We keep losing jobs at the integrators who build battery-module lines. Their packs mostly weigh about 30 kg, now and then 60, and they don't want a big six-axis machine for that. I'd like a floor-mounted four-axis SCARA arm: 60 kg payload, 1200 mm reach, 400 mm stroke. Figure on 300 a year and €9,000 in parts and assembly, without the controller.

Shoulder and elbow should swing at least 120° and 135° each way at 200°/s. With the arm straight out and 60 kg on, the shoulder should get there in half a second. Lift at 1.3 m/s with 30 kg (60 may go slower), and roll 300° each way at 500°/s with parts up to 2 kg m². Repeat within 0.1 mm, and don't sag over 2 mm when 60 kg goes on at full stretch. If power fails the load stays up, and someone at the arm must be able to let it down once control power is back.

It bolts to their plinth: 400 x 280 mm top, M12 on a 200 mm square centred under the shoulder. Keep it under 1300 mm tall and 150 kg. Grippers clamp on a 25 mm round end, 35 mm long, and need two 6 mm and two 8 mm air lines, a network line and 25 signal cores brought to the outer arm. A fitter should change any damaged cable to the outer arm in two hours. The controller has its own cabinet: single-phase 220 V, 5.5 kW of drives. Dry hall, IP20, ISO 10218-1. We've got milling, turning, sheet metal, welding, coating and assembly here, plus regular suppliers for forgings, plastics, castings, rubber, profiles, gears, electronics and printed parts.

# The design

## What 60 kg at 1.2 m does

- **Tilt at the shoulder.** Payload and about 12 kg of lifting parts give 72 × 9.81 × 1.2 = 848 N m. With the arms I estimate 1400 N m. Lifting off at 5 m/s² adds 72 × 5 × 1.2 = 432 N m.
- **Swing.** 200°/s in 0.5 s is 7 rad/s². Load and lifting parts have 72 × 1.2² = 104 kg m²; with arms and rotor I estimate 160, so J1 needs 1120 N m.
- **Side load.** 7 × 1.2 × 60 = 504 N at the shaft's end, which at the bottom of the stroke hangs about 0.6 m below the outer arm's middle and twists it with 300 N m, more with a long gripper.

## Where the motors, screw and cables go

The two arms are 600 mm each.

| Choice | Taken | Alternative, and why it loses |
|---|---|---|
| Elbow motor | On the elbow | In the column, with a 600 mm belt: saves 6.35 × 0.6² = 2.3 of 160 kg m², but its drive must pass J1's centre, where that joint's own input gear runs |
| Lift | Ball screw beside a splined shaft | Both grooves in one shaft: the load turns the shaft and sinks unless roll is braked too |
| Roll reducer | After the belt, round the shaft | Before the belt: 100 N m on a 71.6 mm pulley pulls 2.8 kN, against about 110 N now |
| Cables | Over the arm in an outside conduit | Through the joints: needs hollow reducers, and a cable change opens both joints |
| Inner arm | Extrusion | Sand casting: needs cores for closed cells; 300 arms use 243 m of one profile |

## Two joints that carry everything

J1 and J2 use the same 2 kW servo, 6.4 N m rated, with cycloidal reducers whose own bearings carry the arms.

- **J1:** ratio 102.17; 510 N m rated, 1500 peak, against 1120 needed. Tilt reaches 1400 + 432 = 1830 N m and the bearing takes 2000, so the controller holds the lift to 5 m/s² at 60 kg. Swinging at speed can add to this tilt and use up the 170 N m left, so it must be worked out before release, with a lower lift limit or a larger reducer if it does, and tested.
- **J2:** ratio 81; 410 N m rated, 1020 peak. Keeping the arm straight while J1 accelerates takes 72 × 7 × 1.2 × 0.6 = 363 N m for the load and an estimated 100 for the arm. Tilt is about 600 N m at rest by estimate, and lifting off adds 72 × 5 × 0.6 = 216; the bearing takes 1660.

The inner arm is 208 × 136 mm with a 25 mm middle web. Both reducer outputs bolt to that web, and two inner walls tie it to top and bottom. The outer arm is a cast tray. An open tray twists easily, so an 8 mm brace plate with sixteen M6 screws closes it into a box.

The base is aluminium because of the 150 kg limit; iron is 2.7 times as dense. Its column wall is 12 mm. Under 1830 N m each of two floor bolts pulls 1830 / 0.222 / 2 = 4.1 kN, little for M12, whose proof load in class 8.8 is 49 kN.

## Lifting a load that hangs beside its screw

A 750 W servo of 2.39 N m turns a 25 mm lead screw through 27:45 teeth, 15 mm a motor turn. Holding 72 kg takes 1.69 N m, 70% of rated torque. Without the reduction it would take 2.81 N m, too much. The axis gives 850 N rated and 2540 peak; the full load at 5 m/s² needs 72 × 14.8 = 1070 N. The 5 N m motor brake holds three times the load.

The load hangs 108 mm from the screw. Payload and shaft, 65 kg at 5 m/s², tip the carriage with 104 N m; a jammed gripper makes it 2540 × 0.108 = 274 N m. Two rail blocks of 290 N m each take this into two 8 mm tower walls.

At the bottom of the stroke 516 mm of shaft hangs free. At 40 mm with a 20 mm bore it alone bends 1.9 mm per kN; 30 mm in the same proportion would bend 3.2 times as much. Two 20 mm rods, the carriage and a tie plate form a frame that helps it. With the arm straight and both joints at 236°/s, 60 kg pull outward with 60 × 0.6 × (4.12² + 8.24²) = 3.1 kN. That would bend the shaft alone nearly 6 mm and put 1.6 kN m on its nut. Before release the frame's share and the nut's rating must be worked out and the controller given a speed limit by load and depth; full load at full depth is then to be tested up to that limit.

## Rolling the shaft while it slides

A second 750 W servo drives a hollow strain wave reducer, 31:1 after the 27:45 belt. Its 42 mm bore passes the shaft. It gives 54 N m rated and 100 peak; 2 kg m² then reaches 500°/s in under 0.2 s.

## How the pieces are made

| Pieces | Material | Process and what it asks |
|---|---|---|
| Base, outer arm frame, conduit bracket | A356 | Sand cast, milled; draft, cores, machined seats |
| Inner arm | 6061 | Extruded, sawn, milled; constant section |
| J1 flange | S235 | Laser-cut, milled; 24 mm plate |
| Spindle housing, carriage, tower walls; nose, top and tie plates | 6061 | Milled from plate; the housing's parallel bores in one holding |
| Brace plate | 6061 | Laser-cut, drilled |
| J2 motor flange, pulleys and their flanges, bearing caps | 6061 | Turned; teeth hobbed |
| Guide rods; collar; spacer | Shaft steel; 303; C45 | Turned |
| Motor plates, tensioners | S235 | Laser-cut; plates and tensioners bent |
| Tower skin, panels, sheet brackets | DC01 | Laser-cut, bent, some welded |
| End caps, joint covers | ABS | Moulded; no undercuts, so moulds just open and shut |
| Rear cover | ABS | Vacuum formed; one-sided tool, draft |
| Vibration sensor board | FR4 | Etched, placed |

The cost aim decides the extruded arm, the folded tower and the formed rear cover, which needs no large injection mould.

Bought: servos, reducers, screw, spline, rails, bushes, bearings, belts, seals, bumpers, connectors, conduit, fittings and screws.

## One harness over the top

J1's leads stay in the column. The outer arm's lines climb a hollow bracket, cross in a 38 mm conduit and come down above the elbow through a user panel with the gripper's air, network and 25-pin sockets, and a brake release button. While it is held the motor's winding stays shorted, so the load sinks and doesn't fall. Harness, conduit and glands are one spare part with connectors at both ends; 49 × 52 mm openings pass its plugs.

## Building and servicing it

Assembly runs upward: base, J1 drive, inner arm, J2 reducer, outer frame. Next come the J3 drive, spindle housing with walls and rails, roll unit and screw; then brace plate, J4 drive, carriage and top plate. The J2 motor, harness and covers close it.

J1's motor leaves through the open foot, so the robot must come off its plinth for that; the others come out from under the rear cover. The J3 belt comes out through a hatch. The J4 belt encircles shaft and screw, so it waits for an overhaul.

## Against the brief

- **Payload, reach, stroke:** 60 kg, 1200 mm and 400 mm by design; full-load running to be tested.
- **Swing:** met; ±135° and ±150°. J2 is held to 144° when J1 is past 80° the same way, or the nose would hit the bracket.
- **Joint speed:** met, 236°/s, with J1's motor at 4020 of its 6000 rpm; only the limit for heavy loads low in the stroke, still to be set, may come below 200°/s. Run-up: 3.49 / (1500 / 160) = 0.37 s estimated, to be tested; half a second takes 13.7 N m up to 3410 rpm, which the motor's torque curve must show.
- **Lift speed:** within the motor's reach, 1.5 m/s at most; 30 kg at 1.3 m/s takes 42 × 9.81 × 1.3 / 0.85 = 630 W of its 750. The screw then turns 3120 rpm, which its maker must allow. 60 kg takes 1080 W, so only in short peaks.
- **Roll:** met, ±360° at 600°/s; 2 kg m² is within the drive's torque.
- **Repeatability:** to be tested.
- **Sag:** about 1.2 mm estimated, to be tested.
- **Power failure:** missed. The motor's brake holds the load only while the J3 belt between brake and screw is whole; if that belt breaks the load falls. So before release the ball screw itself must get a spring brake and an encoder, which the model doesn't have. The brake drops when screw and motor no longer turn in step, and the button then can't open it. Three things have to be worked out. The first is the brake's torque, above the 2.81 N m that 72 kg puts on the screw, and how far the load drops before it grips. The second is its seat over the top plate, where the lid now lies, so the tower must grow into the 139 mm left under 1300. The third is the leads' way down past the carriage and through the harness, as J3's power plug has no pole free. Lowering by button is to be tested.
- **Plinth:** met; foot 312 × 244 mm, rear edge 189 mm behind J1, bolts on 200 mm.
- **Height:** met, 1161 mm over the lid screws; the conduit bows up to an estimated 1190 mm when J1 swings right back, and under 1280 even if pulled taut.
- **Mass:** met, 136 kg without cables, which would add under 10 kg even as solid copper.
- **Gripper end:** met, 25 mm across and 41 mm free.
- **Gripper lines:** met, all on the user panel.
- **Cable change in two hours:** to be tested.
- **Supply:** met, 220 V and 2 + 2 + 0.75 + 0.75 = 5.5 kW.
- **IP20, ISO 10218-1:** to be tested. Stretched out at full speed the arm holds ½ × 160 × 4.12² = 1.36 kJ, more than the stop pins can take. The controller's safety-rated soft limits must stop it inside its range, and the buyer has to confirm that it has them; the pins catch only a pushed or jogged arm.
- **€9,000:** not costed, so quotes for 300 a year are needed; served by the extrusion, sheet tower, formed cover and paired motors.

Four more points stay open. The first vibration is estimated near 6.5 Hz, so the time to settle within 0.1 mm must be worked out. The lifting eye is off the centre of mass, so hoisting needs a second sling leg, round the outer arm's nose, with the arms folded and strapped together; each leg's pull must be worked out too. The shaft's end comes down to 7 mm above the plinth top, so for the full stroke the work must lie below the plinth's top by nearly the gripper's height; the buyer has yet to say whether it can. Reducer pilots and bolt circles must be checked with their suppliers.

design.py (build123d, millimetres) builds the pieces and their assembly, and ends with product, the parts list, where each made piece names the folder of its shop programs. Its other words: bodies: what moves as one, the first standing still; joins: how the copies of a body hold; joints: a tree, each at 0 in the pose drawn; stops: copies that meet at the end of a range; couples: gears, screws, belts and cables; cables: drawn only; order: each copy with the way it comes from, and how far; show: about six seconds of the product at work; stands: false if it is held, hung or bolted down; mounted: what a wall, door or bench holds; yearly: how many are made in a year; spec: the ratings, loads, sizes and flows of such a product; drives: what moves each axis; tools: tool points with their payload; unit: two parts of one bought reducer or screw. Part 1 of 5:

FILE: design.py
"""Heavy four-axis SCARA robot: 60 kg payload, 1200 mm reach, 400 mm stroke."""

from functools import cache
from math import acos, asin, atan2, cos, degrees, hypot, pi, radians, sin, sqrt, tan
from typing import NamedTuple

from build123d import *


UP, DOWN, FRONT, BACK, LEFT, RIGHT = (0, 0, 1), (0, 0, -1), (-1, 0, 0), (1, 0, 0), (0, -1, 0), (0, 1, 0)
ON_FACE = (Align.CENTER, Align.CENTER, Align.MIN)
PITCH = {3: 0.5, 4: 0.7, 5: 0.8, 6: 1, 8: 1.25, 10: 1.5, 12: 1.75, 16: 2}
TAP_DRILL = {3: 2.5, 4: 3.3, 5: 4.2, 6: 5, 8: 6.8, 10: 8.5, 12: 10.2, 16: 14}
CLEAR = {3: 3.4, 4: 4.5, 5: 5.5, 6: 6.6, 8: 9, 10: 11}
COUNTERBORE = {4: 8, 5: 10, 6: 11, 8: 14.5, 10: 17.5}
COUNTERSINK = {3: 6.9, 4: 9.2, 6: 14, 8: 18.2}
LEAD_IN, FIT, PLAY, RUN = 0.5, 0.02, 0.04, 0.1  # chamfer of a seat; off a pilot to 100 across (H7/h6); off larger ones (H7/h7) and other spigots; between the parts of a unit
EDGE_BREAK = 0.3  # on cut edges that a hand meets, where the piece is too large to tumble
DOWEL_D, DOWEL_L, SLOT_TRAVEL, SLOT_DEPTH = 8, 20, 2, 11  # a dowel that only clocks a piece stands in a slot

# Axes
ARM_1, ARM_2, STROKE, ABOVE = 600, 600, 400, 20  # ABOVE: the stroke that is left upward as drawn
OVERTRAVEL = 3  # from each end of the stroke to its bumper
J3_ENDS = [ABOVE - STROKE - OVERTRAVEL, ABOVE + OVERTRAVEL]
NOTCH_W, NOTCH_L, NOTCH_DEPTH = 4, 24, 4  # zero marks of J1 and J2
J1_RANGE, J2_RANGE, J4_RANGE = 135, 150, 360
J2_X, J4_X = -ARM_1, -ARM_1 - ARM_2

# Base
FOOT_FRONT, FOOT_BACK, FOOT_W, FOOT_T, FOOT_R = 122, 188, 244, 24, 14
FLOOR_SQUARE, FLOOR_HOLE, FLOOR_DOWEL = 200, 14, (-111, 72)
COLUMN_R, BOX_W, BOX_BACK, BOX_R, BASE_H = 117, 150, 178, 6, 373
COLUMN_WALL, BOX_WALL, BACK_WALL, DECK_T, DECK_HOLE = 12, 9, 14, 30, 172
FOOT_RIM, FOOT_LEDGE = 28, 4  # the foot is nowhere narrower than its rim, and stands in from the walls by the ledge
DRAFT, CAST_FILLET = 1, 3
FLANGE_T, FLANGE_PCD, FLANGE_BACK_SCREW, FLANGE_DOWELS = 24, 206, (156, 52), [(-103, 0), (156, 0)]
PANEL_W, PANEL_H, PANEL_T, PANEL_Z, PANEL_RIM, PANEL_SCREW = 110, 220, 2, 45, 13, 6.5
DUCT_W, DUCT_H, DUCT_R, DUCT_Z = 64, 44, 12, 310  # the cables' way into the bracket

# Conduit bracket: lines (x, z) from its foot to its nose
BRACKET_W, BRACKET_INNER_W, BRACKET_WALL, BRACKET_RIM, GLAND_PAD = 84, 40, 5, 9, 10
BRACKET_BACK = [(248.5, 330), (248.5, 566), (105, 696), (30, 696)]
BRACKET_CREASE = [(226, 330), (226, 557), (99, 666), (40, 666)]
BRACKET_FRONT = [(198, 330), (198, 537), (80, 627), (49, 627)]
HOOD_W, HOOD = 104, [(BOX_BACK, 277), (214, 277), (250, 330), (250, 337), (BOX_BACK, 337)]
EAR_W, EAR_T, EAR_Z, EAR_SCREW_Y, EAR_SCREW_Z = 138, 12, (268, 346), 60, (280, 334)
HOOD_COVER, HOOD_SCREW, HOOD_WINDOW, HOOD_FLAT = (58, 100), (22, 43), (36, 68), 1  # up the slope and across
BRACKET_COVER_T, BRACKET_COVER_Z, BRACKET_COVER_TIP = 1.5, 342, 90.5
BRACKET_SCREW_Y, BRACKET_SCREW_Z, BRACKET_SCREW_X = 37, (354, 548), 97
GLAND_X, GLAND_THREAD, GLAND_BORE, GLAND_D, GLAND_H = 62, 36, 31.5, 60, 46
GLAND_PLATE, GLAND_PLATE_T, GLAND_PLATE_SCREW = (56, BRACKET_W), 2, (20, BRACKET_SCREW_Y)  # each gland stands in a plate of its own, which comes off with the harness
PLUG_WAY, PLUG_WAY_R = (49, 52), 8  # the opening under each gland plate, which the harness's plugs pass
CONDUIT_D, CONDUIT_CROWN = 38, 1140

# Inner arm: a six-cell extrusion; two inner walls tie the web that carries both reducers to the top and the bottom
ARM_Z, ARM_H, ARM_W, ARM_CROWN, ARM_BEVEL, ARM_END = 400, 136, 208, 3, 11, 105
ARM_WALL, ARM_ROOM, WEB_SEAT, ARM_GUSSET, INNER_WALL_Y, INNER_WALL, CELL_R = 8, 188, 2, (22, 24), 61, 6, 3
ARM_RIB_T, ARM_RIB_W = 20, 26  # wall with the rib that takes the stop and the eye
J1_CASE_ROOM, J2_CASE_ROOM, BODY_ROOM = (187, 35), (163, 20), 154  # round the reducers: diameter and depth
ACCESS_HOLE, PLUG_THREAD, PLUG_DEPTH, STOP_THREAD = 120, 16, 12, 16
CAP_EDGE, CAP_BULGE, CAP_WALL, CAP_SCREW, CAP_NOTCH = 12, 16, 3, (89, 53), (79, 43)
EYE_X, J1_STOP_X, TRANSPORT_X = -251, -132, -203
SHOULDER_COVER, SHOULDER_SCREW, ELBOW_COVER, ELBOW_SCREW, LID_H, LID_WALL = 150, 126, 190, (71, 41), 5.5, 3

# Outer arm frame; its x runs back from the shaft, its z up from its underside
FRAME_Z, FRAME_H, NOSE_R, ELBOW_R, FRAME_DRAFT, FRAME_BLEND = 543, 103, 80, 121, 1.4, 4
FRAME_TOP, FRAME_FLOOR, FRAME_WALL, RIB_T, RIB_H = 119, 7, 7.5, 7, 32
NOSE_BOSS_H, ELBOW_BOSS_D, ELBOW_BOSS_H, ELBOW_BORE, ELBOW_FLOOR = 27, 174, 20, 100, 17
CROSS_WALL_X, CROSS_WALL_T, CROSS_WALL_SCREWS, BELT_WAY_X, BELT_WAY_W = 505, 8, (22, 64), 118, 82
BOSS_D, BOSS_Y, LOW_BOSS_H, STOP_BOSS_D, STOP_BOSS_H = 20, 64, 41, 34, 20
HATCH_BACK, HATCH_HALF, HATCH_T, HATCH_SCREW_X, HATCH_SCREW_Y, HATCH_WAY = 163, 66, 3, (112, 155), 48, 80  # under the screw pulley
NOSE_ROOM, HOUSING_DOWEL, FRAME_FIXTURE = 145, (124, 56), [(138, 52), (466, 88)]
J2_STOP_X, USER_HOLES, USER_HOLE_Z = 328, (107, 127), 66
TAPER = asin((ELBOW_R - NOSE_R) / ARM_2)

# Brace plate: it closes the frame into a box against the twist of the hanging load
BRACE_T, BRACE_X, BRACE_INSET, BRACE_SCREW_INSET, BRACE_ELBOW_R, BRACE_R = 8, (147, 645), 2.5, 10, 86, 6
PILASTER_X, KEY_WAY_D = (157, 375, 440), 12
BRACE_WINDOWS = [(170, 288, 43), (324, 436, 43), (450, 482, 43)]  # from, to and half width: J4 motor with its leads, J3 motor with its leads, spanner for J3's tension screw

# Tower and rear cover; places along a flank count from where it leaves the nose
TOWER_TOP, SHEET_T, SEAM, TOWER_FLANK, TOWER_CORNER = 1159, 1.5, 97, 157, 10
RIM_SCREW_Z, FRONT_SCREWS, REAR_SCREWS, COVER_SCREWS = 7, (46, 88), (125, 149), (178, 335, 500)
SEAM_SCREW, SEAM_SCREW_Z = 88, (118, 236, 355, 468)
STRIP_T, STRIP_SPAN, STRIP_Z = 4, (80, 112), (28, 490)
LID_SCREW, SHELL_HOLE = (149, 77), 5
COVER_TOP, COVER_T, COVER_EDGE, COVER_DRAFT, COVER_FRONT = 785, 3, 8, 1, 151
WINDOW_X, WINDOW_W, WINDOW_R, TOP_SCREW_X = (-126, 64), 104, 20, 98  # from J2

# Lift and roll
ROD_D, ROD_X, ROD_Y, ROD_SEAT = 20, 68, 47, 12
SHAFT_D, TOOL_D, TOOL_BORE, TIP_Z, SHAFT_STEP_Z, GROOVE_Z = 40, 25, 12, 387, 466, 510
NOSE_PLATE_R, NOSE_PLATE_BACK, NOSE_PLATE_T = 68, 103, 20
NOSE_SCREWS = [(-49, 28), (-49, -28), (90, 55), (90, -55)]
TIE_Z, TIE_T, TIE_R, TIE_ROD_R, COLLAR_D = 428, 20, 33, 23, 44
TIE_FLOAT = 1  # under the tie bearing's outer ring, which slides in its seat
DIMPLE_D, DIMPLE_Z = 4, 413
NUT_L, NUT_D, NUT_FLANGE, NUT_FLANGE_T, NUT_PCD, NUT_SINK = 100, 64, 100, 14, 82, 8.6  # flanged nut of ball spline 40
WAVE_D, WAVE_T, WAVE_PCD, WAVE_PILOT, WAVE_PILOT_L = 142, 26.5, 132, 122, 4  # flange of the hollow strain wave unit, size 32
WAVE_OUTPUT, WAVE_OUTPUT_L, WAVE_HUB, WAVE_HUB_H, WAVE_BORE, HUB_PCD = 110, 25, 55, 33, 42, 48.5  # its output below the flange and its input above
HOUSING_H, HOUSING_R, HOUSING_BACK, HOUSING_HALF, HOUSING_CORNER, HOUSING_STEP_X = 75, 71, 146, 66, 6, 90
HOUSING_BOSS, HOUSING_BOSS_H, HOUSING_SEAT, HOUSING_PCD, HOUSING_FLOOR, SPINDLE_BORE = 130, 15, 12, 96, 12, 68
HOUSING_PLAY = 0.15  # off the housing's boss; every fit of J3 and J4 lies in the housing itself, and its screws hold it by friction
BUSH_D, BUSH_L, BUSH_FLOAT = 32, 80, 0.2  # LM20LUU, shut in between the frame and the J4 reducer's flange
SCREW_X, SCREW_D, SCREW_LEAD, JOURNAL_D = 108, 25, 25, 17
BALL_NUT_D, BALL_NUT_FLANGE, BALL_NUT_FLAT, BALL_NUT_PCD, BALL_NUT_T, BALL_NUT_BODY = 47, 74, 49, 60, 12, 34
THRUST_BEARING, TOP_BEARING, SHAFT_BEARING, TIE_BEARING = (17, 40, 24), (15, 32, 9), (30, 55, 19), (25, 47, 12)
THRUST_CAP_D, THRUST_CAP_PCD, THRUST_CAP_T, SHAFT_CAP_D, SHAFT_CAP_PCD, SHAFT_CAP_T, CAP_SPIGOT = 68, 56, 5.5, 78, 66, 4.5, 2
CARRIAGE_T, CARRIAGE_ROD_R, CARRIAGE_BACK, CARRIAGE_FILLET = 25, 16, 145, 10.5
LEG_FRONT, LEG_T, LEG_H = 86, 9, 40  # the carriage's two legs, which carry the rail blocks
BLOCK_SEAT, BLOCK_GAP, BLOCK_SET_L, BLOCK_SET_Z = 9, 1, 8, (-33, 7)  # each block lies in a seat, where two set screws press its datum edge on the front shoulder
TOP_PLATE_T, TOP_PLATE_FRONT, TOP_PLATE_BACK, TOP_PLATE_HALF, TOP_SCREWS_X = 12, 83, 157, 85, (92, 114, 136)
BUMPER_D, BUMPER_BORE, BUMPER_T, BUMPER_ROOM = 46, 28, 10, (54, 5)  # at the top; its room in the carriage
# Three bumpers, one under the ball nut and two ahead of the shaft, stop the full load from full speed, 120 J in 11 mm, in line with its mass
LOW_BUMPER_D, LOW_BUMPER_T, FRONT_BUMPER_D, FRONT_BUMPER_STUD, FRONT_BUMPER_PCD, FRONT_BUMPER_ANGLE = 50, 25, 20, 12, 124, 120

# Tower walls: each carries a profile rail, and together they take the moment of the load, which hangs beside the ball nut
WALL_T, WALL_FRONT, WALL_FOOT, WALL_BACK, WALL_LIFT, WALL_KNEE, WALL_R = 8, 30, 84, 144, 2, 125, 3
WALL_SCREW_X, WALL_SCREW_Z = (100, 134), (12, 31, 50)
RAIL_X, RAIL_W, RAIL_H, RAIL_L, RAIL_PITCH, RAIL_HOLES, RAIL_THREAD = 114, 15, 15, 505, 60, 8, 9  # size 15 to ISO 12090-1
BLOCK_H, BLOCK_W, BLOCK_L, BLOCK_BODY, BLOCK_FLANGE, BLOCK_HOLES, BLOCK_Z = 24, 47, 79.4, 34, 8, (38, 30), -19  # BLOCK_Z: its middle, from the carriage's underside

# Belt drives: AT5, 16 wide
BELT_PITCH, BELT_W, BELT_T, PITCH_OFFSET, TEETH_W = 5, 16, 1.4, 0.61, 17
MOTOR_TEETH, SCREW_TEETH, WAVE_TEETH, J3_BELT, J4_BELT = 27, 45, 45, 720, 610
FLANK_ANGLE, BELT_GROOVE, MODULE, GROOVE_EXTRA = 25, 1.3, 1.5, 2  # grooves by the nearest hob, cut wide
HUB_D, HUB_L, HUB_GAP, GUIDE_SEAT, GUIDE_D, GUIDE_T, SET_SCREW_Z = 33, 13, 4, 34, 50, 2, 9.5
J3_PULLEY_HUB, J3_PULLEY_HUB_L, LOCK_RECESS, LOCK_RECESS_L = 26, 8, 36, 7
LOWER_GUIDE_SEAT, LOWER_GUIDE_D = 64, 78  # the flange under each driven pulley
PLATE_T, PLATE_FRONT, PLATE_BACK, PLATE_W, PLATE_SLOT_X, PLATE_TRAVEL = 6, 48, 54, 150, 30, 6
LUG_W, LUG_H, LUG_R, PULL_Z = 40, 42, 8, 28
TENSIONER_T, TENSIONER_X, TENSIONER_FOOT, TENSIONER_H, TENSIONER_SCREW = 6, 74, 34, 38, 96

# Cable bracket over the J2 motor, x from J2; its top is the user panel
BRIDGE_T, BRIDGE_X, BRIDGE_HALF, BRIDGE_FOOT, BRIDGE_TIP = 2, (-132, 44), 76, 106, 107
BRIDGE_SCREW_X, BRIDGE_SCREW_Y = (CROSS_WALL_X - ARM_2, 32), 97
BOARD_L, BOARD_W, BOARD_T, BOARD_HOLES, BOARD_AT, BOARD_PLUG_X, STANDOFF_L = 56, 40, 1.6, (48, 32), (8, 46), 18, 8

# Connector strip on the brace plate, where the harness meets the three motors' leads
RACK_X, RACK_T, RACK_HALF, RACK_H, RACK_FOOT, RACK_FOOT_W, RACK_SCREW = 490, 2, 72, 48, 18, 18, (11, 47)
RACK_PLACES = {"J2": 13, "J3": -35, "J4": 59}  # y of each encoder's connector; the power connector lies opposite

# Connector plate on spacers behind the base's panel, where the harness and J1's leads meet the round connectors' short leads; y and z as on the panel
LINK_PLATE_W, LINK_PLATE_Z, LINK_SPACER_L, LINK_SPACERS = 82, (34, 120), 80, [(y, z) for y in (36, -36) for z in (63, 105)]
LINK_PLACES = {"J1": (-15, 101), "J2": (15, 101), "J4": (-20, 69), "J3": (0, 69), "J1 encoder": (18, 69), "signals": (0, 45)}


class Reducer(NamedTuple):
    """Sizes of a cycloidal reducer; z runs from the case's seat to the output face."""
    flange: float
    body: float
    output: float
    height: float
    case_pcd: float
    output_pcd: float
    ratio: float


class Motor(NamedTuple):
    """Catalogue sizes of an AC servo motor; the shaft points up from the flange's face."""
    square: float
    flange: float
    length: float
    pilot: float
    pilot_l: float
    pcd: float
    shaft: float
    shaft_l: float
    key: float
    key_top: float
    rotor: float
    encoder: float
    outlets: float


class Connector(NamedTuple):
    """A latched rectangular wire-to-wire connector; the socket reaches to the rear of its panel, the plug to the front."""
    width: float
    height: float
    rear: float
    front: float


J1_GEAR = Reducer(183, 150, 128, 64.5, 168, 100, 102.17)  # RV-60N, 69.5 long with its spigot
J2_GEAR = Reducer(159, 133, 112, 60.5, 146, 86, 81)  # RV-42N, 65.5 long
CASE_FLANGE, CASE_SPIGOT, CASE_SCREWS, OUTPUT_SCREWS, INPUT_GEAR_END = 22, 5, 16, 9, 82
BIG_MOTOR = Motor(100, 10, 132, 95, 5, 115, 24, 45, 8, 15, 55, 28, 13)  # 2 kW
SMALL_MOTOR = Motor(80, 8, 76, 70, 3, 90, 19, 35, 6, 12, 44, 20, 15)  # 750 W
BRAKE_D, BRAKE_L, OUTLET_L, OUTLET_W, OUTLET_Z = 78, 44, 10, 14, 9  # the motors have flying leads, which leave by two outlets near the rear end
BIG_POWER, SMALL_POWER = Connector(25, 24, 28, 24), Connector(14, 19, 20, 20)  # 4 poles at 10 mm and 6 poles at 5.7 mm
ENCODER_LINK, SIGNAL_LINK = Connector(9, 13, 14, 16), Connector(46, 9, 14, 16)  # 8 and 30 poles at 3 mm
DRAIN_THREAD, DRAIN_L, DRAIN_Z, DRAIN_ANGLE, NIPPLE_THREAD, NIPPLE_L, NIPPLE_ANGLE = 10, 8, 9, 56.25, 6, 5.5, -56.25  # grease ports between the screws
J2_FLANGE_D, J2_FLANGE_T, J2_FLANGE_SPIGOT, J2_FLANGE_PCD = 166, 12, 9, 152
CORD, J1_O_RING = 2, 138
SEAL_W, SEAL_DEPTH, J2_CASE_O_RING, OUTPUT_O_RING, CASE_SEAT = 2.5, 1.5, 120, 30, CASE_SPIGOT + 0.05  # grooves in faces
MOTOR_CORD, MOTOR_SEAL_D, FLANGE_SEAL_D, MOTOR_SEAL_DEPTH = 1.5, 99, 104, 1.15  # round the pilots of the 2 kW motors and of the J2 motor flange


def pitch_d(teeth):
    return teeth * BELT_PITCH / pi


def belt_centres(length, teeth):
    straight = (length - (MOTOR_TEETH + teeth) * BELT_PITCH / 2) / 2
    return round(straight - (pitch_d(teeth) - pitch_d(MOTOR_TEETH)) ** 2 / (8 * straight), 1)


# Heights above the floor, and places, that follow from the sizes
Z_FLANGE_TOP = BASE_H + FLANGE_T
WEB_LOW, WEB_HIGH = Z_FLANGE_TOP + J1_GEAR.height - WEB_SEAT - ARM_Z, FRAME_Z - J2_GEAR.height + WEB_SEAT - ARM_Z
WEB_T = WEB_HIGH - WEB_LOW
Z_RIM = FRAME_Z + FRAME_H
Z_HOUSING = FRAME_Z + NOSE_BOSS_H - HOUSING_SEAT + HOUSING_BOSS_H
Z_DECK = Z_HOUSING + HOUSING_H
Z_NUT_TOP, Z_BUSH, Z_WALL = Z_DECK - WAVE_OUTPUT_L, Z_DECK - BUSH_FLOAT - BUSH_L, Z_HOUSING + WALL_LIFT
Z_LID = TOWER_TOP - SHEET_T
Z_TOP_PLATE = Z_LID - TOP_PLATE_T
Z_CARRIAGE = Z_TOP_PLATE - BUMPER_T + BUMPER_ROOM[1] - J3_ENDS[1] - CARRIAGE_T
Z_SHAFT_BEARING = Z_CARRIAGE + CARRIAGE_T - CAP_SPIGOT - SHAFT_BEARING[2]
Z_LOW_BUMPER = Z_CARRIAGE + J3_ENDS[0] - BALL_NUT_T - BALL_NUT_BODY - LOW_BUMPER_T
Z_THRUST_CAP = Z_LOW_BUMPER - THRUST_CAP_T
Z_THRUST = Z_THRUST_CAP - CAP_SPIGOT - THRUST_BEARING[2]
Z_J2_MOTOR = FRAME_Z + ELBOW_BOSS_H + J2_FLANGE_T
Z_J3_PLATE, Z_J4_PLATE = FRAME_Z + LOW_BOSS_H, FRAME_Z + FRAME_TOP + BRACE_T
Z_J3_MOTOR = Z_J3_PLATE + PLATE_T
J4_PULLEY_H = GUIDE_T + TEETH_W
Z_J3_TEETH, Z_J4_TEETH = Z_J3_MOTOR - HUB_GAP - HUB_L - GUIDE_T - TEETH_W, Z_J4_PLATE + PLATE_T + GUIDE_T
Z_J4_PULLEY = Z_J4_TEETH - GUIDE_T
Z_USER_PANEL = COVER_TOP - COVER_T
J3_MOTOR_X, J4_MOTOR_X = SCREW_X + belt_centres(J3_BELT, SCREW_TEETH), belt_centres(J4_BELT, WAVE_TEETH)
ROD_L = Z_CARRIAGE + ROD_SEAT - (TIE_Z + TIE_T - ROD_SEAT)
WALL_H, Z_RAIL = Z_TOP_PLATE - Z_WALL, Z_TOP_PLATE - 1 - RAIL_L / 2
FRONT_BUMPER_T = Z_CARRIAGE + J3_ENDS[0] - Z_DECK - WAVE_T
RACK_ROW = Z_J2_MOTOR + BIG_MOTOR.length - OUTLET_Z - Z_J4_PLATE
SPACER_L = Z_THRUST - (Z_J3_TEETH + TEETH_W + J3_PULLEY_HUB_L)
COLLAR_H = SHAFT_STEP_Z - TIE_Z - TIE_T
TOWER_H, COVER_H, BRIDGE_H = Z_LID - Z_RIM, COVER_TOP - Z_RIM, Z_USER_PANEL - Z_J4_PLATE


# ---------------------------------------------------------------- patterns and features

def polar(r, angle):
    return r * cos(radians(angle)), r * sin(radians(angle))


def ring(pcd, count, start=0, x=0):
    return [(x + polar(pcd / 2, a)[0], polar(pcd / 2, a)[1]) for a in (start + 360 * k / count for k in range(count))]


def pair(x, y):
    return [(x, y), (x, -y)]


def four(x, y):
    return pair(x, y) + pair(-x, y)


def level(points, z):
    return [(x, y, z) for x, y in points]


class Holes(NamedTuple):
    """Like holes: kind is drill, tap, ream, seat (a close bore), pocket, slot (along x), notch (along y), groove (for an O-ring), counterbore, countersink or lead-in."""
    name: str
    kind: str
    d: float
    at: list
    way: tuple
    depth: float
    through: bool = False
    fine: float = 0

    @property
    def pitch(self):
        return self.fine or PITCH[self.d]

    @property
    def core(self):
        return self.d - self.fine if self.fine else TAP_DRILL[self.d]

    @property
    def drilled(self):
        """How deep the full diameter of the drill goes."""
        return self.depth + (0 if self.through else {"tap": 3 * self.pitch if self.kind == "tap" else 0, "ream": 1.5}.get(self.kind, 0))

    def profile(self):
        r = (self.d + SEAL_W if self.kind == "groove" else self.d) / 2
        if self.kind == "countersink":
            return [(r, 0), (r - self.depth, self.depth)]
        if self.kind == "lead-in":
            return [(r + self.depth, 0), (r, self.depth)]
        if self.kind == "tap" and not self.through:
            return [(r, 0), (r, self.depth), (self.core / 2, self.depth), (self.core / 2, self.drilled)]
        if self.kind in ("ream", "seat"):
            pilot = [(r - 0.1, self.depth), (r - 0.1, self.drilled)] if self.drilled > self.depth else []
            return [(r + LEAD_IN, 0), (r, LEAD_IN), (r, self.depth), *pilot]
        return [(r, 0), (r, self.depth)]


def spun(*points):
    """A solid of revolution about z through points (r, z)."""
    return Solid.revolve(Face(Wire.make_polygon([(r, 0, z) for r, z in points])), 360, Axis.Z)


def stack(*steps, bore=0, z=0):
    """A stepped round from steps (diameter, height of its top)."""
    points = [(bore / 2, z)]
    for d, top in steps:
        points += [(d / 2, z), (d / 2, top)]
        z = top
    return spun(*points, (bore / 2, z))


def slots(holes):
    with BuildSketch(*[Plane.XY.offset(z).shift_origin((x, y, z)) for x, y, z in holes.at]) as outline:
        if holes.kind == "slot":
            SlotCenterToCenter(SLOT_TRAVEL, holes.d)
        else:
            SlotCenterToCenter(NOTCH_L, holes.d, rotation=90)
    return outline.sketch


def cut_holes(*patterns):
    for holes in patterns:
        if holes.kind in ("slot", "notch"):
            extrude(slots(holes), amount=holes.depth, dir=holes.way, mode=Mode.SUBTRACT)
        else:
            side = holes.profile()
            inside = side[0][0] - SEAL_W if holes.kind == "groove" else 0
            tool = spun((inside, 0), *side, (inside, side[-1][1]))
            add([Plane(p, z_dir=holes.way).location * tool for p in holes.at], mode=Mode.SUBTRACT)


def break_edges(part, t):
    """Chamfers the cut edges on both sides of a sheet of thickness t."""
    sides = part.faces().filter_by(lambda f: sum(abs(e.length - t) < 0.01 for e in f.edges()) < 2)
    edges = [e for f in sides for e in f.edges()]
    chamfer([e for e in edges if edges.count(e) == 1], EDGE_BREAK)


def radial(name, kind, d, r, z, angle, depth, through=False, fine=0):
    return Holes(name, kind, d, [(*polar(r, angle), z)], (*polar(-1, angle), 0), depth, through, fine)


def zero_mark(x, edge, z, way):
    """A notch across the edge that lies at y = -edge."""
    return Holes("zero mark", "notch", NOTCH_W, [(x, -edge - NOTCH_L / 4, z)], way, NOTCH_DEPTH)


def wrap(*circles, z=0):
    """The outline of a band drawn tight round circles (x, y, r), listed anticlockwise."""
    ahead = circles[1:] + circles[:1]
    out = [degrees(atan2(b[1] - a[1], b[0] - a[0]) - acos((a[2] - b[2]) / hypot(b[0] - a[0], b[1] - a[1]))) for a, b in zip(circles, ahead)]
    with BuildSketch(Plane.XY.offset(z)) as outline:
        with BuildLine():
            for k, (a, b) in enumerate(zip(circles, ahead)):
                CenterArc(a[:2], a[2], out[k - 1], (out[k] - out[k - 1]) % 360)
                Line(Vector(a[:2]) + polar(a[2], out[k]), Vector(b[:2]) + polar(b[2], out[k]))
        make_face()
    return outline.sketch


def drafted(outline, half, y=0, angle=DRAFT):
    """A prism along y on an outline (x, z), with draft both ways from the parting at the given y."""
    face = Face(Wire.make_polygon([(x, y, z) for x, z in outline]))
    halves = [Solid.extrude_taper(f, Vector(0, s * half, 0), angle) for s in (1, -1) for f in [face if face.normal_at().Y * s > 0 else -face]]
    return halves[0].fuse(halves[1]).clean()


def shifted(line, by):
    """A polyline (x, z) moved sideways, to its right."""
    ways = [(Vector(b) - Vector(a)).normalized() for a, b in zip(line, line[1:])]
    rights = [Vector(w.Y, -w.X) for w in ways]
    return [tuple(Vector(p) + (a + b) * (by / (1 + a.dot(b))))[:2] for p, a, b in zip(line, rights[:1] + rights, rights + rights[-1:])]


def flank(s, side, inset=0, z=0):
    """The point s along the outer arm's straight flank, inset from its outside."""
    r = NOSE_R - inset
    return s * cos(TAPER) - r * sin(TAPER), side * (s * sin(TAPER) + r * cos(TAPER)), z


def inward(side, tilt=0):
    return tuple(Vector(sin(TAPER), -side * cos(TAPER), -tan(radians(tilt))).normalized())


def arm_outline(inset=0, z=0):
    return wrap((0, 0, NOSE_R - inset), (ARM_2, 0, ELBOW_R - inset), z=z)


# ---------------------------------------------------------------- base

FLANGE_SCREWS = ring(FLANGE_PCD, 8, 22.5) + pair(*FLANGE_BACK_SCREW)
PANEL_SCREWS = [p for z in (PANEL_SCREW, PANEL_H / 2, PANEL_H - PANEL_SCREW) for p in ((PANEL_W / 2 - PANEL_SCREW, z), (PANEL_SCREW - PANEL_W / 2, z))]
EAR_SCREWS = [(y, z) for y in (EAR_SCREW_Y, -EAR_SCREW_Y) for z in EAR_SCREW_Z]
FIXTURE_SCREWS = ring(DECK_HOLE + 16, 4, 45) + pair(135, 35)
FLOOR_BOLTS, FOOT_RISE = four(FLOOR_SQUARE / 2, FLOOR_SQUARE / 2), FOOT_W / 4 * tan(radians(DRAFT))


def foot_mouths(name, d, points):
    """Chamfers where holes come out of the foot's drafted top."""
    return Holes(name, "countersink", d + 4 * LEAD_IN, [(x, y, FOOT_T + FOOT_RISE - abs(y) * tan(radians(DRAFT)) + LEAD_IN) for x, y in points], DOWN, 2 * LEAD_IN)


BASE_HOLES = [
    Holes("floor bolts", "drill", FLOOR_HOLE, level(FLOOR_BOLTS, 0), UP, FOOT_T + 2, True),
    Holes("floor dowels", "ream", DOWEL_D, level(pair(*FLOOR_DOWEL), 0), UP, FOOT_T + 2, True),
    foot_mouths("floor bolt mouths", FLOOR_HOLE, FLOOR_BOLTS),
    foot_mouths("floor dowel mouths", DOWEL_D, pair(*FLOOR_DOWEL)),
    Holes("flange screws", "tap", 10, level(FLANGE_SCREWS, BASE_H), DOWN, 20),
    Holes("flange dowels", "ream", DOWEL_D, level(FLANGE_DOWELS, BASE_H), DOWN, 12),
    Holes("fixture", "drill", CLEAR[8], level(FIXTURE_SCREWS, BASE_H), DOWN, DECK_T, True),
    Holes("panel screws", "tap", 4, [(BOX_BACK, y, PANEL_Z + z) for y, z in PANEL_SCREWS], FRONT, 8),
    Holes("bracket screws", "tap", 6, [(BOX_BACK, y, z) for y, z in EAR_SCREWS], FRONT, BACK_WALL, True),
]


def keyhole(wall=0, side=0, back=0, z=0):
    """The column with the cable box behind it."""
    with BuildSketch(Plane.XY.offset(z)) as outline:
        Circle(COLUMN_R - wall)
        Rectangle(BOX_BACK - back, BOX_W - 2 * side, align=(Align.MIN, Align.CENTER))
        fillet(outline.vertices().filter_by(lambda v: v.X > 1 and abs(v.Y) > 1), BOX_R if not wall else CAST_FILLET + 1)
    return outline.sketch


def base_room(out=0):
    """The cored inside and its openings, which run on by out."""
    with BuildPart() as room:
        extrude(keyhole(COLUMN_WALL, BOX_WALL, BACK_WALL, FOOT_T), amount=BASE_H - DECK_T - FOOT_T)
        fillet(room.faces().filter_by(Axis.Z).edges(), CAST_FILLET)
        with BuildSketch(Plane.XY.offset(-out)):
            add(keyhole(*[wall + FOOT_LEDGE for wall in (COLUMN_WALL, BOX_WALL, BACK_WALL)]))
            with Locations((FOOT_RIM - FOOT_FRONT, 0)):
                Rectangle(FOOT_FRONT + FOOT_BACK, FOOT_W - 2 * FOOT_RIM, align=(Align.MIN, Align.CENTER), mode=Mode.INTERSECT)
        extrude(amount=FOOT_T + out)
        Cylinder(DECK_HOLE / 2, BASE_H + out, align=ON_FACE)
        with BuildSketch(Plane.YZ.offset(BOX_BACK - 2 * BACK_WALL)):
            with Locations((0, PANEL_Z + PANEL_H / 2)):
                RectangleRounded(PANEL_W - 2 * PANEL_RIM, PANEL_H - 2 * PANEL_RIM, 8)
            with Locations((0, DUCT_Z)):
                RectangleRounded(DUCT_W, DUCT_H, DUCT_R)
        extrude(amount=2 * BACK_WALL + out)
    return room.part


def base_foot(stock=0):
    front, back, top = -FOOT_FRONT - FOOT_RISE, FOOT_BACK + FOOT_RISE, FOOT_T + FOOT_RISE
    with BuildPart() as foot:
        add(drafted([(front, -10), (back, -10), (back, top), (front, top)], FOOT_W / 2))
        fillet(foot.edges().filter_by(lambda e: abs(e.center().Y) > FOOT_W / 2 - 1 and e.length < 2 * FOOT_T), FOOT_R)
        split(bisect_by=Plane.XY.offset(-stock))
    return foot.part


def base_body(stock=0):
    with BuildPart() as body:
        add(base_foot(stock))
        extrude(keyhole(z=-stock), amount=BASE_H + 2 * stock)
        fillet(body.faces().filter_by(lambda f: f.bounding_box().max.Z > BASE_H / 2).edges().filter_by(lambda e: abs(e.center().Z - FOOT_T) < 2), CAST_FILLET)
    return body.part


def make_base():
    with BuildPart() as base:
        add(base_body())
        add(base_room(), mode=Mode.SUBTRACT)
        cut_holes(*BASE_HOLES)
    return base.part


J1_CASE_SCREWS, J2_CASE_SCREWS = ring(J1_GEAR.case_pcd, CASE_SCREWS), ring(J2_GEAR.case_pcd, CASE_SCREWS)
BIG_MOTOR_SCREWS, SMALL_MOTOR_SCREWS = ring(BIG_MOTOR.pcd, 4, 45), ring(SMALL_MOTOR.pcd, 4, 45)
FLANGE_SINK, BASE_EARTH = 11, (0, 68)
J1_FLANGE_HOLES = [
    Holes("motor seal", "pocket", MOTOR_SEAL_D, [(0, 0, 0)], UP, MOTOR_SEAL_DEPTH),
    Holes("motor screws", "tap", 6, level(BIG_MOTOR_SCREWS, 0), UP, 12),
    Holes("dowel", "ream", DOWEL_D, level(FLANGE_DOWELS[:1], 0), UP, 12),
    Holes("dowel slot", "slot", DOWEL_D, level(FLANGE_DOWELS[1:], 0), UP, SLOT_DEPTH),
    Holes("reducer pilot", "seat", J1_GEAR.body, [(0, 0, FLANGE_T)], DOWN, CASE_SEAT),
    Holes("motor pilot", "seat", BIG_MOTOR.pilot, [(0, 0, FLANGE_T - CASE_SEAT)], DOWN, FLANGE_T - CASE_SPIGOT, True),
    Holes("reducer screws", "tap", 8, level(J1_CASE_SCREWS, FLANGE_T), DOWN, 16),
    Holes("base screws", "drill", CLEAR[10], level(FLANGE_SCREWS, FLANGE_T), DOWN, FLANGE_T, True),
    Holes("base screw heads", "counterbore", COUNTERBORE[10], level(FLANGE_SCREWS, FLANGE_T), DOWN, FLANGE_SINK),
    Holes("case seal", "groove", J1_O_RING + CORD, [(0, 0, FLANGE_T - CASE_SEAT)], DOWN, SEAL_DEPTH),
    Holes("earth", "tap", 4, [(*BASE_EARTH, 0)], UP, 9),
    radial("grease way", "drill", DRAIN_THREAD - 1, COLUMN_R, DRAIN_Z, DRAIN_ANGLE, COLUMN_R - BIG_MOTOR.pilot / 2 + 1, True),
    radial("grease outlet", "tap", DRAIN_THREAD, COLUMN_R, DRAIN_Z, DRAIN_ANGLE, DRAIN_L + 3, fine=1),
    zero_mark(0, COLUMN_R, FLANGE_T, DOWN),
]


def make_j1_flange():
    with BuildPart() as flange:
        extrude(keyhole(), amount=FLANGE_T)
        break_edges(flange, FLANGE_T)
        cut_holes(*J1_FLANGE_HOLES)
    return flange.part


class Fitting(NamedTuple):
    """A panel fitting: its thread, its head, and how far it reaches in."""
    thread: float
    pitch: float
    head: float
    height: float
    inside: float
    bore: float


AIR_6, AIR_8 = Fitting(12, 1, 16, 12, 12, 6), Fitting(14, 1, 19, 14, 12, 8)
NETWORK, POWER, SIGNAL = Fitting(20, 1, 26, 10, 12, 0), Fitting(50, 1.5, 64, 26, 18, 0), Fitting(25, 1.5, 33, 24, 18, 0)
LAMP, BUTTON = Fitting(16, 1, 28, 19, 12, 0), Fitting(12, 1, 16, 6, 12, 0)
GLAND = Fitting(GLAND_THREAD, 1.5, GLAND_D, GLAND_H, 10, GLAND_BORE)
DSUB_L, DSUB_W, DSUB_SHELL, DSUB_REAR, DSUB_CUT, DSUB_SCREWS = 53, 12.5, (38.4, 7.9, 6), (41.3, 10.7, 10), (43, 11.5), 47  # D-sub 25 to IEC 60807-3, behind its panel
JACK_THREAD, JACK_PITCH, JACK_L, JACK_HEX, JACK_H, DSUB_NUT_L = 2.85, 0.635, 6, 4.75, 4, 5  # jack post 4-40 UNC
BASE_FITTINGS = {AIR_8: [(-24, 194), (-24, 169)], AIR_6: [(-24, 146), (-24, 124)], NETWORK: [(22, 129)], POWER: [(-2, 84)], SIGNAL: [(18, 33)]}
BASE_DSUB, BATTERY_AT, BATTERY_SCREWS, EARTH_AT = (22, 176), (-29, 36), 34, (-1, 157)
STUD_D, STUD_L, CLINCH_D = 4, 10, 5.4  # self-clinching stud and nut M4
USER_FITTINGS = {AIR_8: pair(-108, 13), AIR_6: pair(-106, 38), NETWORK: [(-66, 33)], BUTTON: [(-66, -33)], LAMP: [(-73, 0)]}
USER_DSUB = (51, 0)


def dsub_screws(x, y):
    return [(x, y + DSUB_SCREWS / 2), (x, y - DSUB_SCREWS / 2)]


def panel_cutouts(fittings, dsub):
    with BuildSketch() as cutouts:
        for fitting, places in fittings.items():
            with Locations(*places):
                Circle(fitting.thread / 2 + 0.15)
        with Locations(dsub):
            RectangleRounded(DSUB_CUT[1], DSUB_CUT[0], 2)
            SlotCenterToCenter(DSUB_SCREWS, 3.1, rotation=90)
    return cutouts.sketch


BATTERY_HOLES = [(BATTERY_AT[0], BATTERY_AT[1] + k * BATTERY_SCREWS / 2) for k in (1, -1)]


def connector_panel_flat():
    with BuildSketch() as flat:
        RectangleRounded(PANEL_W, PANEL_H, 4, align=(Align.CENTER, Align.MIN))
        add(panel_cutouts(BASE_FITTINGS, BASE_DSUB), mode=Mode.SUBTRACT)
        with Locations(*PANEL_SCREWS):
            Circle(CLEAR[4] / 2, mode=Mode.SUBTRACT)
        with Locations(*BATTERY_HOLES):
            Circle(CLEAR[3] / 2, mode=Mode.SUBTRACT)
        with Locations(EARTH_AT, *LINK_SPACERS):
            Circle(STUD_D / 2, mode=Mode.SUBTRACT)
    return flat.sketch


def make_connector_panel():
    with BuildPart() as panel:
        extrude(connector_panel_flat(), amount=PANEL_T)
    return panel.part


GLAND_SCREWS = four(*GLAND_PLATE_SCREW)


def gland_plate_flat():
    with BuildSketch() as flat:
        RectangleRounded(*GLAND_PLATE, 3)
        Circle(GLAND_THREAD / 2 + 0.15, mode=Mode.SUBTRACT)
        with Locations(*GLAND_SCREWS):
            Circle(SHELL_HOLE / 2, mode=Mode.SUBTRACT)
    return flat.sketch


def make_gland_plate():
    with BuildPart() as plate:
        extrude(gland_plate_flat(), amount=GLAND_PLATE_T)
    return plate.part


# ---------------------------------------------------------------- conduit bracket, about the middle of its duct

def from_duct(line):
    return [(x - BOX_BACK, z - DUCT_Z) for x, z in line]


B_BACK, B_CREASE, B_FRONT, B_HOOD = (from_duct(line) for line in (BRACKET_BACK, BRACKET_CREASE, BRACKET_FRONT, HOOD))
B_X, B_TOP = B_BACK[0][0], B_BACK[-1][1]
B_UPRIGHT_SCREWS = [(B_X, y, z - DUCT_Z) for z in BRACKET_SCREW_Z for y in (BRACKET_SCREW_Y, -BRACKET_SCREW_Y)]
B_TOP_SCREWS = level(pair(BRACKET_SCREW_X - BOX_BACK, BRACKET_SCREW_Y), B_TOP)
B_EAR_SCREWS = [(EAR_T - 0.8, y, z - DUCT_Z) for y, z in EAR_SCREWS]
HOOD_SLOPE = (Vector(B_HOOD[2]) - Vector(B_HOOD[1])).normalized()
HOOD_MIDDLE = (Vector(B_HOOD[1]) + Vector(B_HOOD[2])) / 2
HOOD_FACE = Plane((HOOD_MIDDLE.X, 0, HOOD_MIDDLE.Y), (HOOD_SLOPE.X, 0, HOOD_SLOPE.Y), (HOOD_SLOPE.Y, 0, -HOOD_SLOPE.X)).offset(-HOOD_FLAT)
BRACKET_HOLES = [
    Holes("hood screws", "tap", 4, [tuple(HOOD_FACE.from_local_coords(p)) for p in four(*HOOD_SCREW)], tuple(-HOOD_FACE.z_dir), BRACKET_WALL + 1, True),
    Holes("ear screws", "drill", CLEAR[6], B_EAR_SCREWS, FRONT, EAR_T, True),
    Holes("ear screw heads", "countersink", COUNTERSINK[6], B_EAR_SCREWS, FRONT, (COUNTERSINK[6] - CLEAR[6]) / 2),
    Holes("cover screws", "tap", 4, B_UPRIGHT_SCREWS, FRONT, 8),
    Holes("cover screws", "tap", 4, B_TOP_SCREWS, DOWN, 8),
    Holes("gland plate screws", "tap", 4, [(GLAND_X - BOX_BACK + x, y, B_TOP) for x, y in GLAND_SCREWS], DOWN, 8),
]


def channel(back, stations):
    """A cranked bar between the back line and, at each half width, a front line."""
    rows = [(-y, line) for y, line in stations[:0:-1]] + stations
    noses = [(back[-1][0] + abs(y) * tan(radians(1.5 * DRAFT)), back[-1][1]) for y, _ in rows]
    return Solid.make_loft([Wire.make_polygon([(x, y, z) for x, z in [*back[:-1], nose, *line[::-1]]]) for (y, line), nose in zip(rows, noses)], ruled=True).clean()


EAR_STOCK = 3.5


def bracket_casting():
    lean = BRACKET_INNER_W / 2 * tan(radians(1.5 * DRAFT))
    ridge = shifted(B_FRONT, -lean)
    ridge[-1] = (ridge[-1][0] - lean, ridge[-1][1])
    low, high = (z - DUCT_Z for z in EAR_Z)
    with BuildPart() as body:
        add(channel(B_BACK, [(0, ridge), (BRACKET_INNER_W / 2, B_FRONT), (BRACKET_W / 2, B_CREASE)]))
        add(drafted(B_HOOD, HOOD_W / 2))
        with Locations(HOOD_FACE):
            Box(2 * HOOD_COVER[0], 2 * HOOD_W, 2 * HOOD_FLAT, align=ON_FACE, mode=Mode.SUBTRACT)
        add(drafted([(-EAR_STOCK, low), (EAR_T, low), (EAR_T, high), (-EAR_STOCK, high)], EAR_W / 2))
    return body.part


def bracket_room(out=0):
    """The cored channel, open at the back, at the top, under the hood and toward the base."""
    front, crease = shifted(B_FRONT, BRACKET_WALL), shifted(B_CREASE, 2)
    nose_x, pad_z = GLAND_X - BOX_BACK - 22, B_TOP - GLAND_PAD
    front[-1], crease[-1] = (front[-1][0] + 4, front[-1][1]), (nose_x + 6, crease[-1][1])
    foot = B_HOOD[2][1] - 2
    front[0], crease[0] = (front[0][0], foot), (crease[0][0], foot)
    hood = shifted([(-out - 1, B_HOOD[0][1]), *B_HOOD[1:4], (-out - 1, B_HOOD[4][1])], -BRACKET_WALL)
    hood[1:3] = [(x - 2 * HOOD_FLAT / HOOD_SLOPE.Y, z) for x, z in hood[1:3]]
    mouth = [(B_X - 8, foot), (B_X - 8, 38), (B_X + 2, 38), (B_X + 2, B_BACK[1][1] + 1), (B_BACK[2][0] + 12, B_TOP - 8), (B_BACK[2][0] + 2, pad_z), (nose_x, pad_z)]
    with BuildPart() as room:
        add(channel(mouth, [(0, front), (BRACKET_INNER_W / 2 - 3, front), (BRACKET_W / 2 - BRACKET_RIM, crease)]))
        with BuildSketch(Plane.XZ):
            Polygon(*hood, align=None)
        extrude(amount=HOOD_W / 2 - BRACKET_WALL - 1, both=True)
        with BuildSketch(HOOD_FACE):
            RectangleRounded(*HOOD_WINDOW, 6)
        extrude(amount=2 * BRACKET_WALL, both=True)
        with BuildSketch(Plane.XY.offset(B_TOP + 1)):
            with Locations((GLAND_X - BOX_BACK - PLUG_WAY[0] / 2, 0)):
                RectangleRounded(2 * PLUG_WAY[0], PLUG_WAY[1], PLUG_WAY_R, align=(Align.MIN, Align.CENTER))
        extrude(amount=-GLAND_PAD - 2)
    return room.part


def make_conduit_bracket():
    with BuildPart() as bracket:
        add(bracket_casting())
        add(bracket_room(EAR_STOCK), mode=Mode.SUBTRACT)
        Box(2 * EAR_STOCK, 2 * EAR_W, EAR_W, align=(Align.MAX, Align.CENTER, Align.CENTER), mode=Mode.SUBTRACT)
        cut_holes(*BRACKET_HOLES)
    return bracket.part


def bent(line, t, r, plane=Plane.XZ):
    """The section of a sheet that lies to the right of a polyline, with bends of inner radius r."""
    far = shifted(line, t)
    with BuildSketch(plane) as section:
        Polygon(*far, *line[::-1], align=None)
        for k in range(1, len(line) - 1):
            a, b = Vector(line[k]) - Vector(line[k - 1]), Vector(line[k + 1]) - Vector(line[k])
            inner, outer = (line[k], far[k]) if a.cross(b).Z > 0 else (far[k], line[k])
            fillet(section.vertices().sort_by_distance(outer)[0], r + t)
            fillet(section.vertices().sort_by_distance(inner)[0], r)
    return section.sketch


B_COVER_GAP = 0.6
B_COVER_LINE = [(B_X, BRACKET_COVER_Z - DUCT_Z), (B_X, B_BACK[1][1] + B_COVER_GAP), (B_BACK[2][0] + B_COVER_GAP, B_TOP), (BRACKET_COVER_TIP - BOX_BACK, B_TOP)]


def make_bracket_cover():
    with BuildPart() as cover:
        extrude(bent(B_COVER_LINE, BRACKET_COVER_T, BRACKET_COVER_T), amount=BRACKET_W / 2, both=True)
        break_edges(cover, BRACKET_COVER_T)
        cut_holes(Holes("screws", "drill", SHELL_HOLE, B_UPRIGHT_SCREWS, BACK, BRACKET_COVER_T), Holes("screws", "drill", SHELL_HOLE, B_TOP_SCREWS, UP, BRACKET_COVER_T))
    return cover.part


def hood_cover_flat():
    with BuildSketch() as flat:
        RectangleRounded(*HOOD_COVER, 3)
        with Locations(*four(*HOOD_SCREW)):
            Circle(SHELL_HOLE / 2, mode=Mode.SUBTRACT)
    return flat.sketch


def make_hood_cover():
    with BuildPart() as cover:
        extrude(hood_cover_flat(), amount=BRACKET_COVER_T)
    return cover.part


# ---------------------------------------------------------------- inner arm, from J1 on its underside

def output_screws(gear, x=0):
    return ring(gear.output_pcd, OUTPUT_SCREWS, 0, x)


def output_dowel(gear, x=0):
    return [(x - gear.output_pcd / 2 + 12, 0)]

CAP_SCREWS, SHOULDER_SCREWS, ELBOW_SCREWS = four(*CAP_SCREW), four(SHOULDER_SCREW / 2, SHOULDER_SCREW / 2), four(*ELBOW_SCREW)
ARM_FLAT = ARM_W / 2 - ARM_CROWN - ARM_BEVEL
ARM_HOLES = [
    Holes("J1 case room", "pocket", J1_CASE_ROOM[0], [(0, 0, 0)], UP, J1_CASE_ROOM[1]),
    Holes("J1 body room", "pocket", BODY_ROOM, [(0, 0, J1_CASE_ROOM[1])], UP, WEB_LOW - J1_CASE_ROOM[1]),
    Holes("J2 access", "pocket", ACCESS_HOLE, [(J2_X, 0, 0)], UP, ARM_RIB_T, True),
    Holes("J1 output seat", "seat", J1_GEAR.output, [(0, 0, WEB_LOW)], UP, WEB_SEAT),
    Holes("J1 output seal", "groove", OUTPUT_O_RING + CORD, [(0, 0, WEB_LOW + WEB_SEAT)], UP, SEAL_DEPTH),
    Holes("J1 output screws", "drill", CLEAR[10], level(output_screws(J1_GEAR), WEB_LOW + WEB_SEAT), UP, WEB_T - WEB_SEAT, True),
    Holes("J1 dowel slot", "slot", DOWEL_D, level(output_dowel(J1_GEAR), WEB_LOW + WEB_SEAT), UP, SLOT_DEPTH),
    Holes("J1 grease plug", "tap", PLUG_THREAD, [(0, 0, WEB_LOW + WEB_SEAT)], UP, WEB_T - WEB_SEAT, True, 1.5),
    Holes("elbow cover", "tap", 4, [(J2_X + x, y, 0) for x, y in ELBOW_SCREWS], UP, ARM_WALL, True),
    Holes("J1 stop shank", "ream", STOP_THREAD, [(J1_STOP_X, 0, 0)], UP, ARM_RIB_T, True),
    Holes("J1 stop", "tap", STOP_THREAD, [(J1_STOP_X, 0, WEB_LOW)], UP, WEB_T, True),
    Holes("transport screw", "tap", 10, [(TRANSPORT_X, 0, 0)], UP, ARM_RIB_T, True),
    zero_mark(0, ARM_FLAT, 0, UP),
    zero_mark(J2_X, ARM_FLAT, ARM_H, DOWN),
    Holes("J2 case room", "pocket", J2_CASE_ROOM[0], [(J2_X, 0, ARM_H)], DOWN, J2_CASE_ROOM[1]),
    Holes("J2 body room", "pocket", BODY_ROOM, [(J2_X, 0, ARM_H - J2_CASE_ROOM[1])], DOWN, ARM_H - WEB_HIGH - J2_CASE_ROOM[1]),
    Holes("J1 access", "pocket", ACCESS_HOLE, [(0, 0, ARM_H)], DOWN, ARM_RIB_T, True),
    Holes("J2 output seat", "seat", J2_GEAR.output, [(J2_X, 0, WEB_HIGH)], DOWN, WEB_SEAT),
    Holes("J2 output seal", "groove", OUTPUT_O_RING + CORD, [(J2_X, 0, WEB_HIGH - WEB_SEAT)], DOWN, SEAL_DEPTH),
    Holes("J2 output screws", "drill", CLEAR[10], level(output_screws(J2_GEAR, J2_X), WEB_HIGH - WEB_SEAT), DOWN, WEB_T - WEB_SEAT, True),
    Holes("J2 dowel slot", "slot", DOWEL_D, level(output_dowel(J2_GEAR, J2_X), WEB_HIGH - WEB_SEAT), DOWN, SLOT_DEPTH),
    Holes("J2 grease plug", "tap", PLUG_THREAD, [(J2_X, 0, WEB_HIGH - WEB_SEAT)], DOWN, WEB_T - WEB_SEAT, True, 1.5),
    Holes("shoulder cover", "tap", 4, level(SHOULDER_SCREWS, ARM_H), DOWN, 7.5),
    Holes("lifting eye", "tap", 10, [(EYE_X, 0, ARM_H)], DOWN, ARM_RIB_T, True),
    Holes("cap screws", "tap", 5, [(ARM_END, y, ARM_H / 2 + z) for y, z in CAP_SCREWS], FRONT, 12),
    Holes("cap screws", "tap", 5, [(J2_X - ARM_END, y, ARM_H / 2 + z) for y, z in CAP_SCREWS], BACK, 12),
]


def arm_skin():
    """The inner arm's outline: crowned sides and bevelled corners."""
    w, h = ARM_W / 2, ARM_H / 2
    with BuildSketch() as skin:
        with BuildLine():
            for s in (1, -1):
                side = s * (w - ARM_CROWN)
                ThreePointArc((side, ARM_BEVEL - h), (s * w, 0), (side, h - ARM_BEVEL))
                Polyline((side, s * (h - ARM_BEVEL)), (side - s * ARM_BEVEL, s * h), (s * ARM_BEVEL - side, s * h), (-side, s * (h - ARM_BEVEL)))
        make_face()
        fillet(skin.vertices(), 6)
    return skin.sketch


def arm_section():
    w, h, (dy, dz), outside = ARM_ROOM / 2, ARM_H / 2 - ARM_WALL, ARM_GUSSET, INNER_WALL_Y + INNER_WALL
    with BuildSketch() as cell:
        for s, web in ((1, WEB_HIGH - ARM_H / 2), (-1, WEB_LOW - ARM_H / 2)):
            half = [(INNER_WALL_Y, web), (INNER_WALL_Y, s * h), (ARM_RIB_W, s * h), (ARM_RIB_W / 2, s * (ARM_H / 2 - ARM_RIB_T))]
            Polygon(*(half + [(-y, z) for y, z in half[::-1]])[::s], align=None)
            side = [(outside, web), (w, web), (w, s * (h - dz)), (w - dy, s * h), (outside, s * h)]
            for k in (1, -1):
                Polygon(*[(k * y, z) for y, z in side][::s * k], align=None)
        fillet(cell.vertices(), CELL_R)
    with BuildSketch() as section:
        add(arm_skin())
        add(cell.sketch, mode=Mode.SUBTRACT)
    return section.sketch


def make_inner_arm():
    with BuildPart() as arm:
        extrude(Plane((ARM_END, 0, ARM_H / 2), (0, 1, 0), (1, 0, 0)) * arm_section(), amount=ARM_1 + 2 * ARM_END, dir=FRONT)
        cut_holes(*ARM_HOLES)
    return arm.part


CAP_DRAFT, CAP_SEAT, CAP_BLEND, CAP_FILLET = 2, 3.5, 3, 1.6  # CAP_FILLET: in every inside corner
CAP_R = ((ARM_W / 2) ** 2 + CAP_BULGE ** 2) / (2 * CAP_BULGE)


def cap_dome(wall):
    with BuildPart() as dome:
        with BuildSketch():
            add(arm_skin())
            if wall:
                offset(amount=-wall)
        extrude(amount=CAP_EDGE + CAP_BULGE + 1, taper=CAP_DRAFT)
        with Locations((0, 0, CAP_EDGE + CAP_BULGE - CAP_R)):
            Cylinder(CAP_R - wall, 2 * ARM_H, rotation=(90, 0, 0), mode=Mode.INTERSECT)
    return dome.part


def cap_notches(wall, z):
    """The four corner pockets round the screws, from z up."""
    with BuildPart() as notches:
        with BuildSketch(Plane.XY.offset(z)):
            with Locations(*four(CAP_NOTCH[0] + 20, CAP_NOTCH[1] + 20)):
                RectangleRounded(40 + 2 * wall, 40 + 2 * wall, 5 + wall)
        extrude(amount=30, taper=-CAP_DRAFT)
        fillet(notches.edges().group_by(Axis.Z)[0], CAP_FILLET)
    return notches.part


def cap_room():
    with BuildPart() as room:
        add(cap_dome(CAP_WALL))
        add(cap_notches(CAP_WALL, -CAP_SEAT), mode=Mode.SUBTRACT)
        corners = room.vertices().group_by(Axis.Z)[0].filter_by(lambda v: abs(v.X) > CAP_NOTCH[0] + 10 or abs(v.Y) > CAP_NOTCH[1] + 10)
        fillet(room.faces().sort_by(Axis.Z)[-1].edges() + room.edges().filter_by(lambda e: e.center().Z > 1 and any(e.distance_to(v) < 0.01 for v in corners)), CAP_FILLET)
    return room.part


def make_end_cap():
    with BuildPart() as cap:
        add(cap_dome(0))
        fillet(cap.faces().sort_by(Axis.Z)[-1].edges(), CAP_BLEND)
        add(cap_notches(0, CAP_SEAT), mode=Mode.SUBTRACT)
        add(cap_room(), mode=Mode.SUBTRACT)
        cut_holes(Holes("screws", "drill", CLEAR[5], level(CAP_SCREWS, 0), UP, CAP_SEAT))
    return cap.part


LID_CROWN_R, LID_SEAT, LID_ROOM = 1600, 2, 140


def crown(height, reach):
    with BuildPart() as dome:
        with BuildSketch(Plane.XZ):
            with BuildLine():
                edge = height - LID_CROWN_R + sqrt(LID_CROWN_R ** 2 - reach ** 2)
                RadiusArc((0, height), (reach, edge), LID_CROWN_R)
                Polyline((reach, edge), (reach + edge * tan(radians(DRAFT)), 0), (0, 0), (0, height))
            make_face()
        revolve(axis=Axis.Z)
    return dome.part


def lid_room():
    with BuildPart() as room:
        add(crown(LID_H - LID_WALL, LID_ROOM / 2))
        fillet(room.edges().filter_by(lambda e: e.is_closed).sort_by(Axis.Z)[-1], 0.8)
    return room.part


def hollow_lid(screws):
    add(lid_room(), mode=Mode.SUBTRACT)
    cut_holes(Holes("screws", "drill", CLEAR[4], level(screws, 0), UP, LID_H), Holes("heads", "counterbore", 9, level(screws, LID_SEAT), UP, LID_H))


def make_shoulder_cover():
    with BuildPart() as cover:
        with BuildSketch():
            RectangleRounded(SHOULDER_COVER, SHOULDER_COVER, 10)
        extrude(amount=LID_H + 1, taper=DRAFT)
        add(crown(LID_H, 0.72 * SHOULDER_COVER), mode=Mode.INTERSECT)
        hollow_lid(SHOULDER_SCREWS)
    return cover.part


def make_elbow_cover():
    with BuildPart() as cover:
        add(crown(LID_H, ELBOW_COVER / 2))
        hollow_lid(ELBOW_SCREWS)
    return cover.part


# ---------------------------------------------------------------- outer arm frame

def plate_screws(x):
    return pair(x - PLATE_SLOT_X, BOSS_Y) + pair(x + PLATE_SLOT_X, BOSS_Y)


def drive_bosses(x):
    return plate_screws(x) + pair(x + TENSIONER_SCREW, BOSS_Y)


def by_wall(x):
    """The two screws of the brace plate that lie at x."""
    return pair(x, x * tan(TAPER) + (NOSE_R - BRACE_SCREW_INSET) / cos(TAPER))


def rim_screws(places, side, inset):
    return [flank(s, side, inset, RIM_SCREW_Z) for s in places]


RODS = pair(ROD_X, ROD_Y)
HOUSING_SCREWS, J2_FLANGE_SCREWS = ring(HOUSING_PCD, 6), ring(J2_FLANGE_PCD, 8, 180 / CASE_SCREWS)
BRIDGE_SCREWS = [p for x in BRIDGE_SCREW_X for p in pair(x, BRIDGE_SCREW_Y)]
LOW_BOSSES, J4_BOSSES = drive_bosses(J3_MOTOR_X), drive_bosses(J4_MOTOR_X)
THROUGH_BRACE = J4_BOSSES + [(ARM_2 + x, y) for x, y in BRIDGE_SCREWS]
PILASTERS = [p for x in PILASTER_X for p in by_wall(x)]
CROSS_WALL_BOSSES = [p for y in CROSS_WALL_SCREWS for p in pair(CROSS_WALL_X, y)]
BRACE_SCREWS = PILASTERS + CROSS_WALL_BOSSES + [p for x, _ in J4_BOSSES[::2] for p in by_wall(x)]
HATCH_SCREWS = level([p for x in HATCH_SCREW_X for p in pair(x, HATCH_SCREW_Y)], 0)
FRAME_FIXTURE_SCREWS = [p for at in FRAME_FIXTURE for p in pair(*at)]
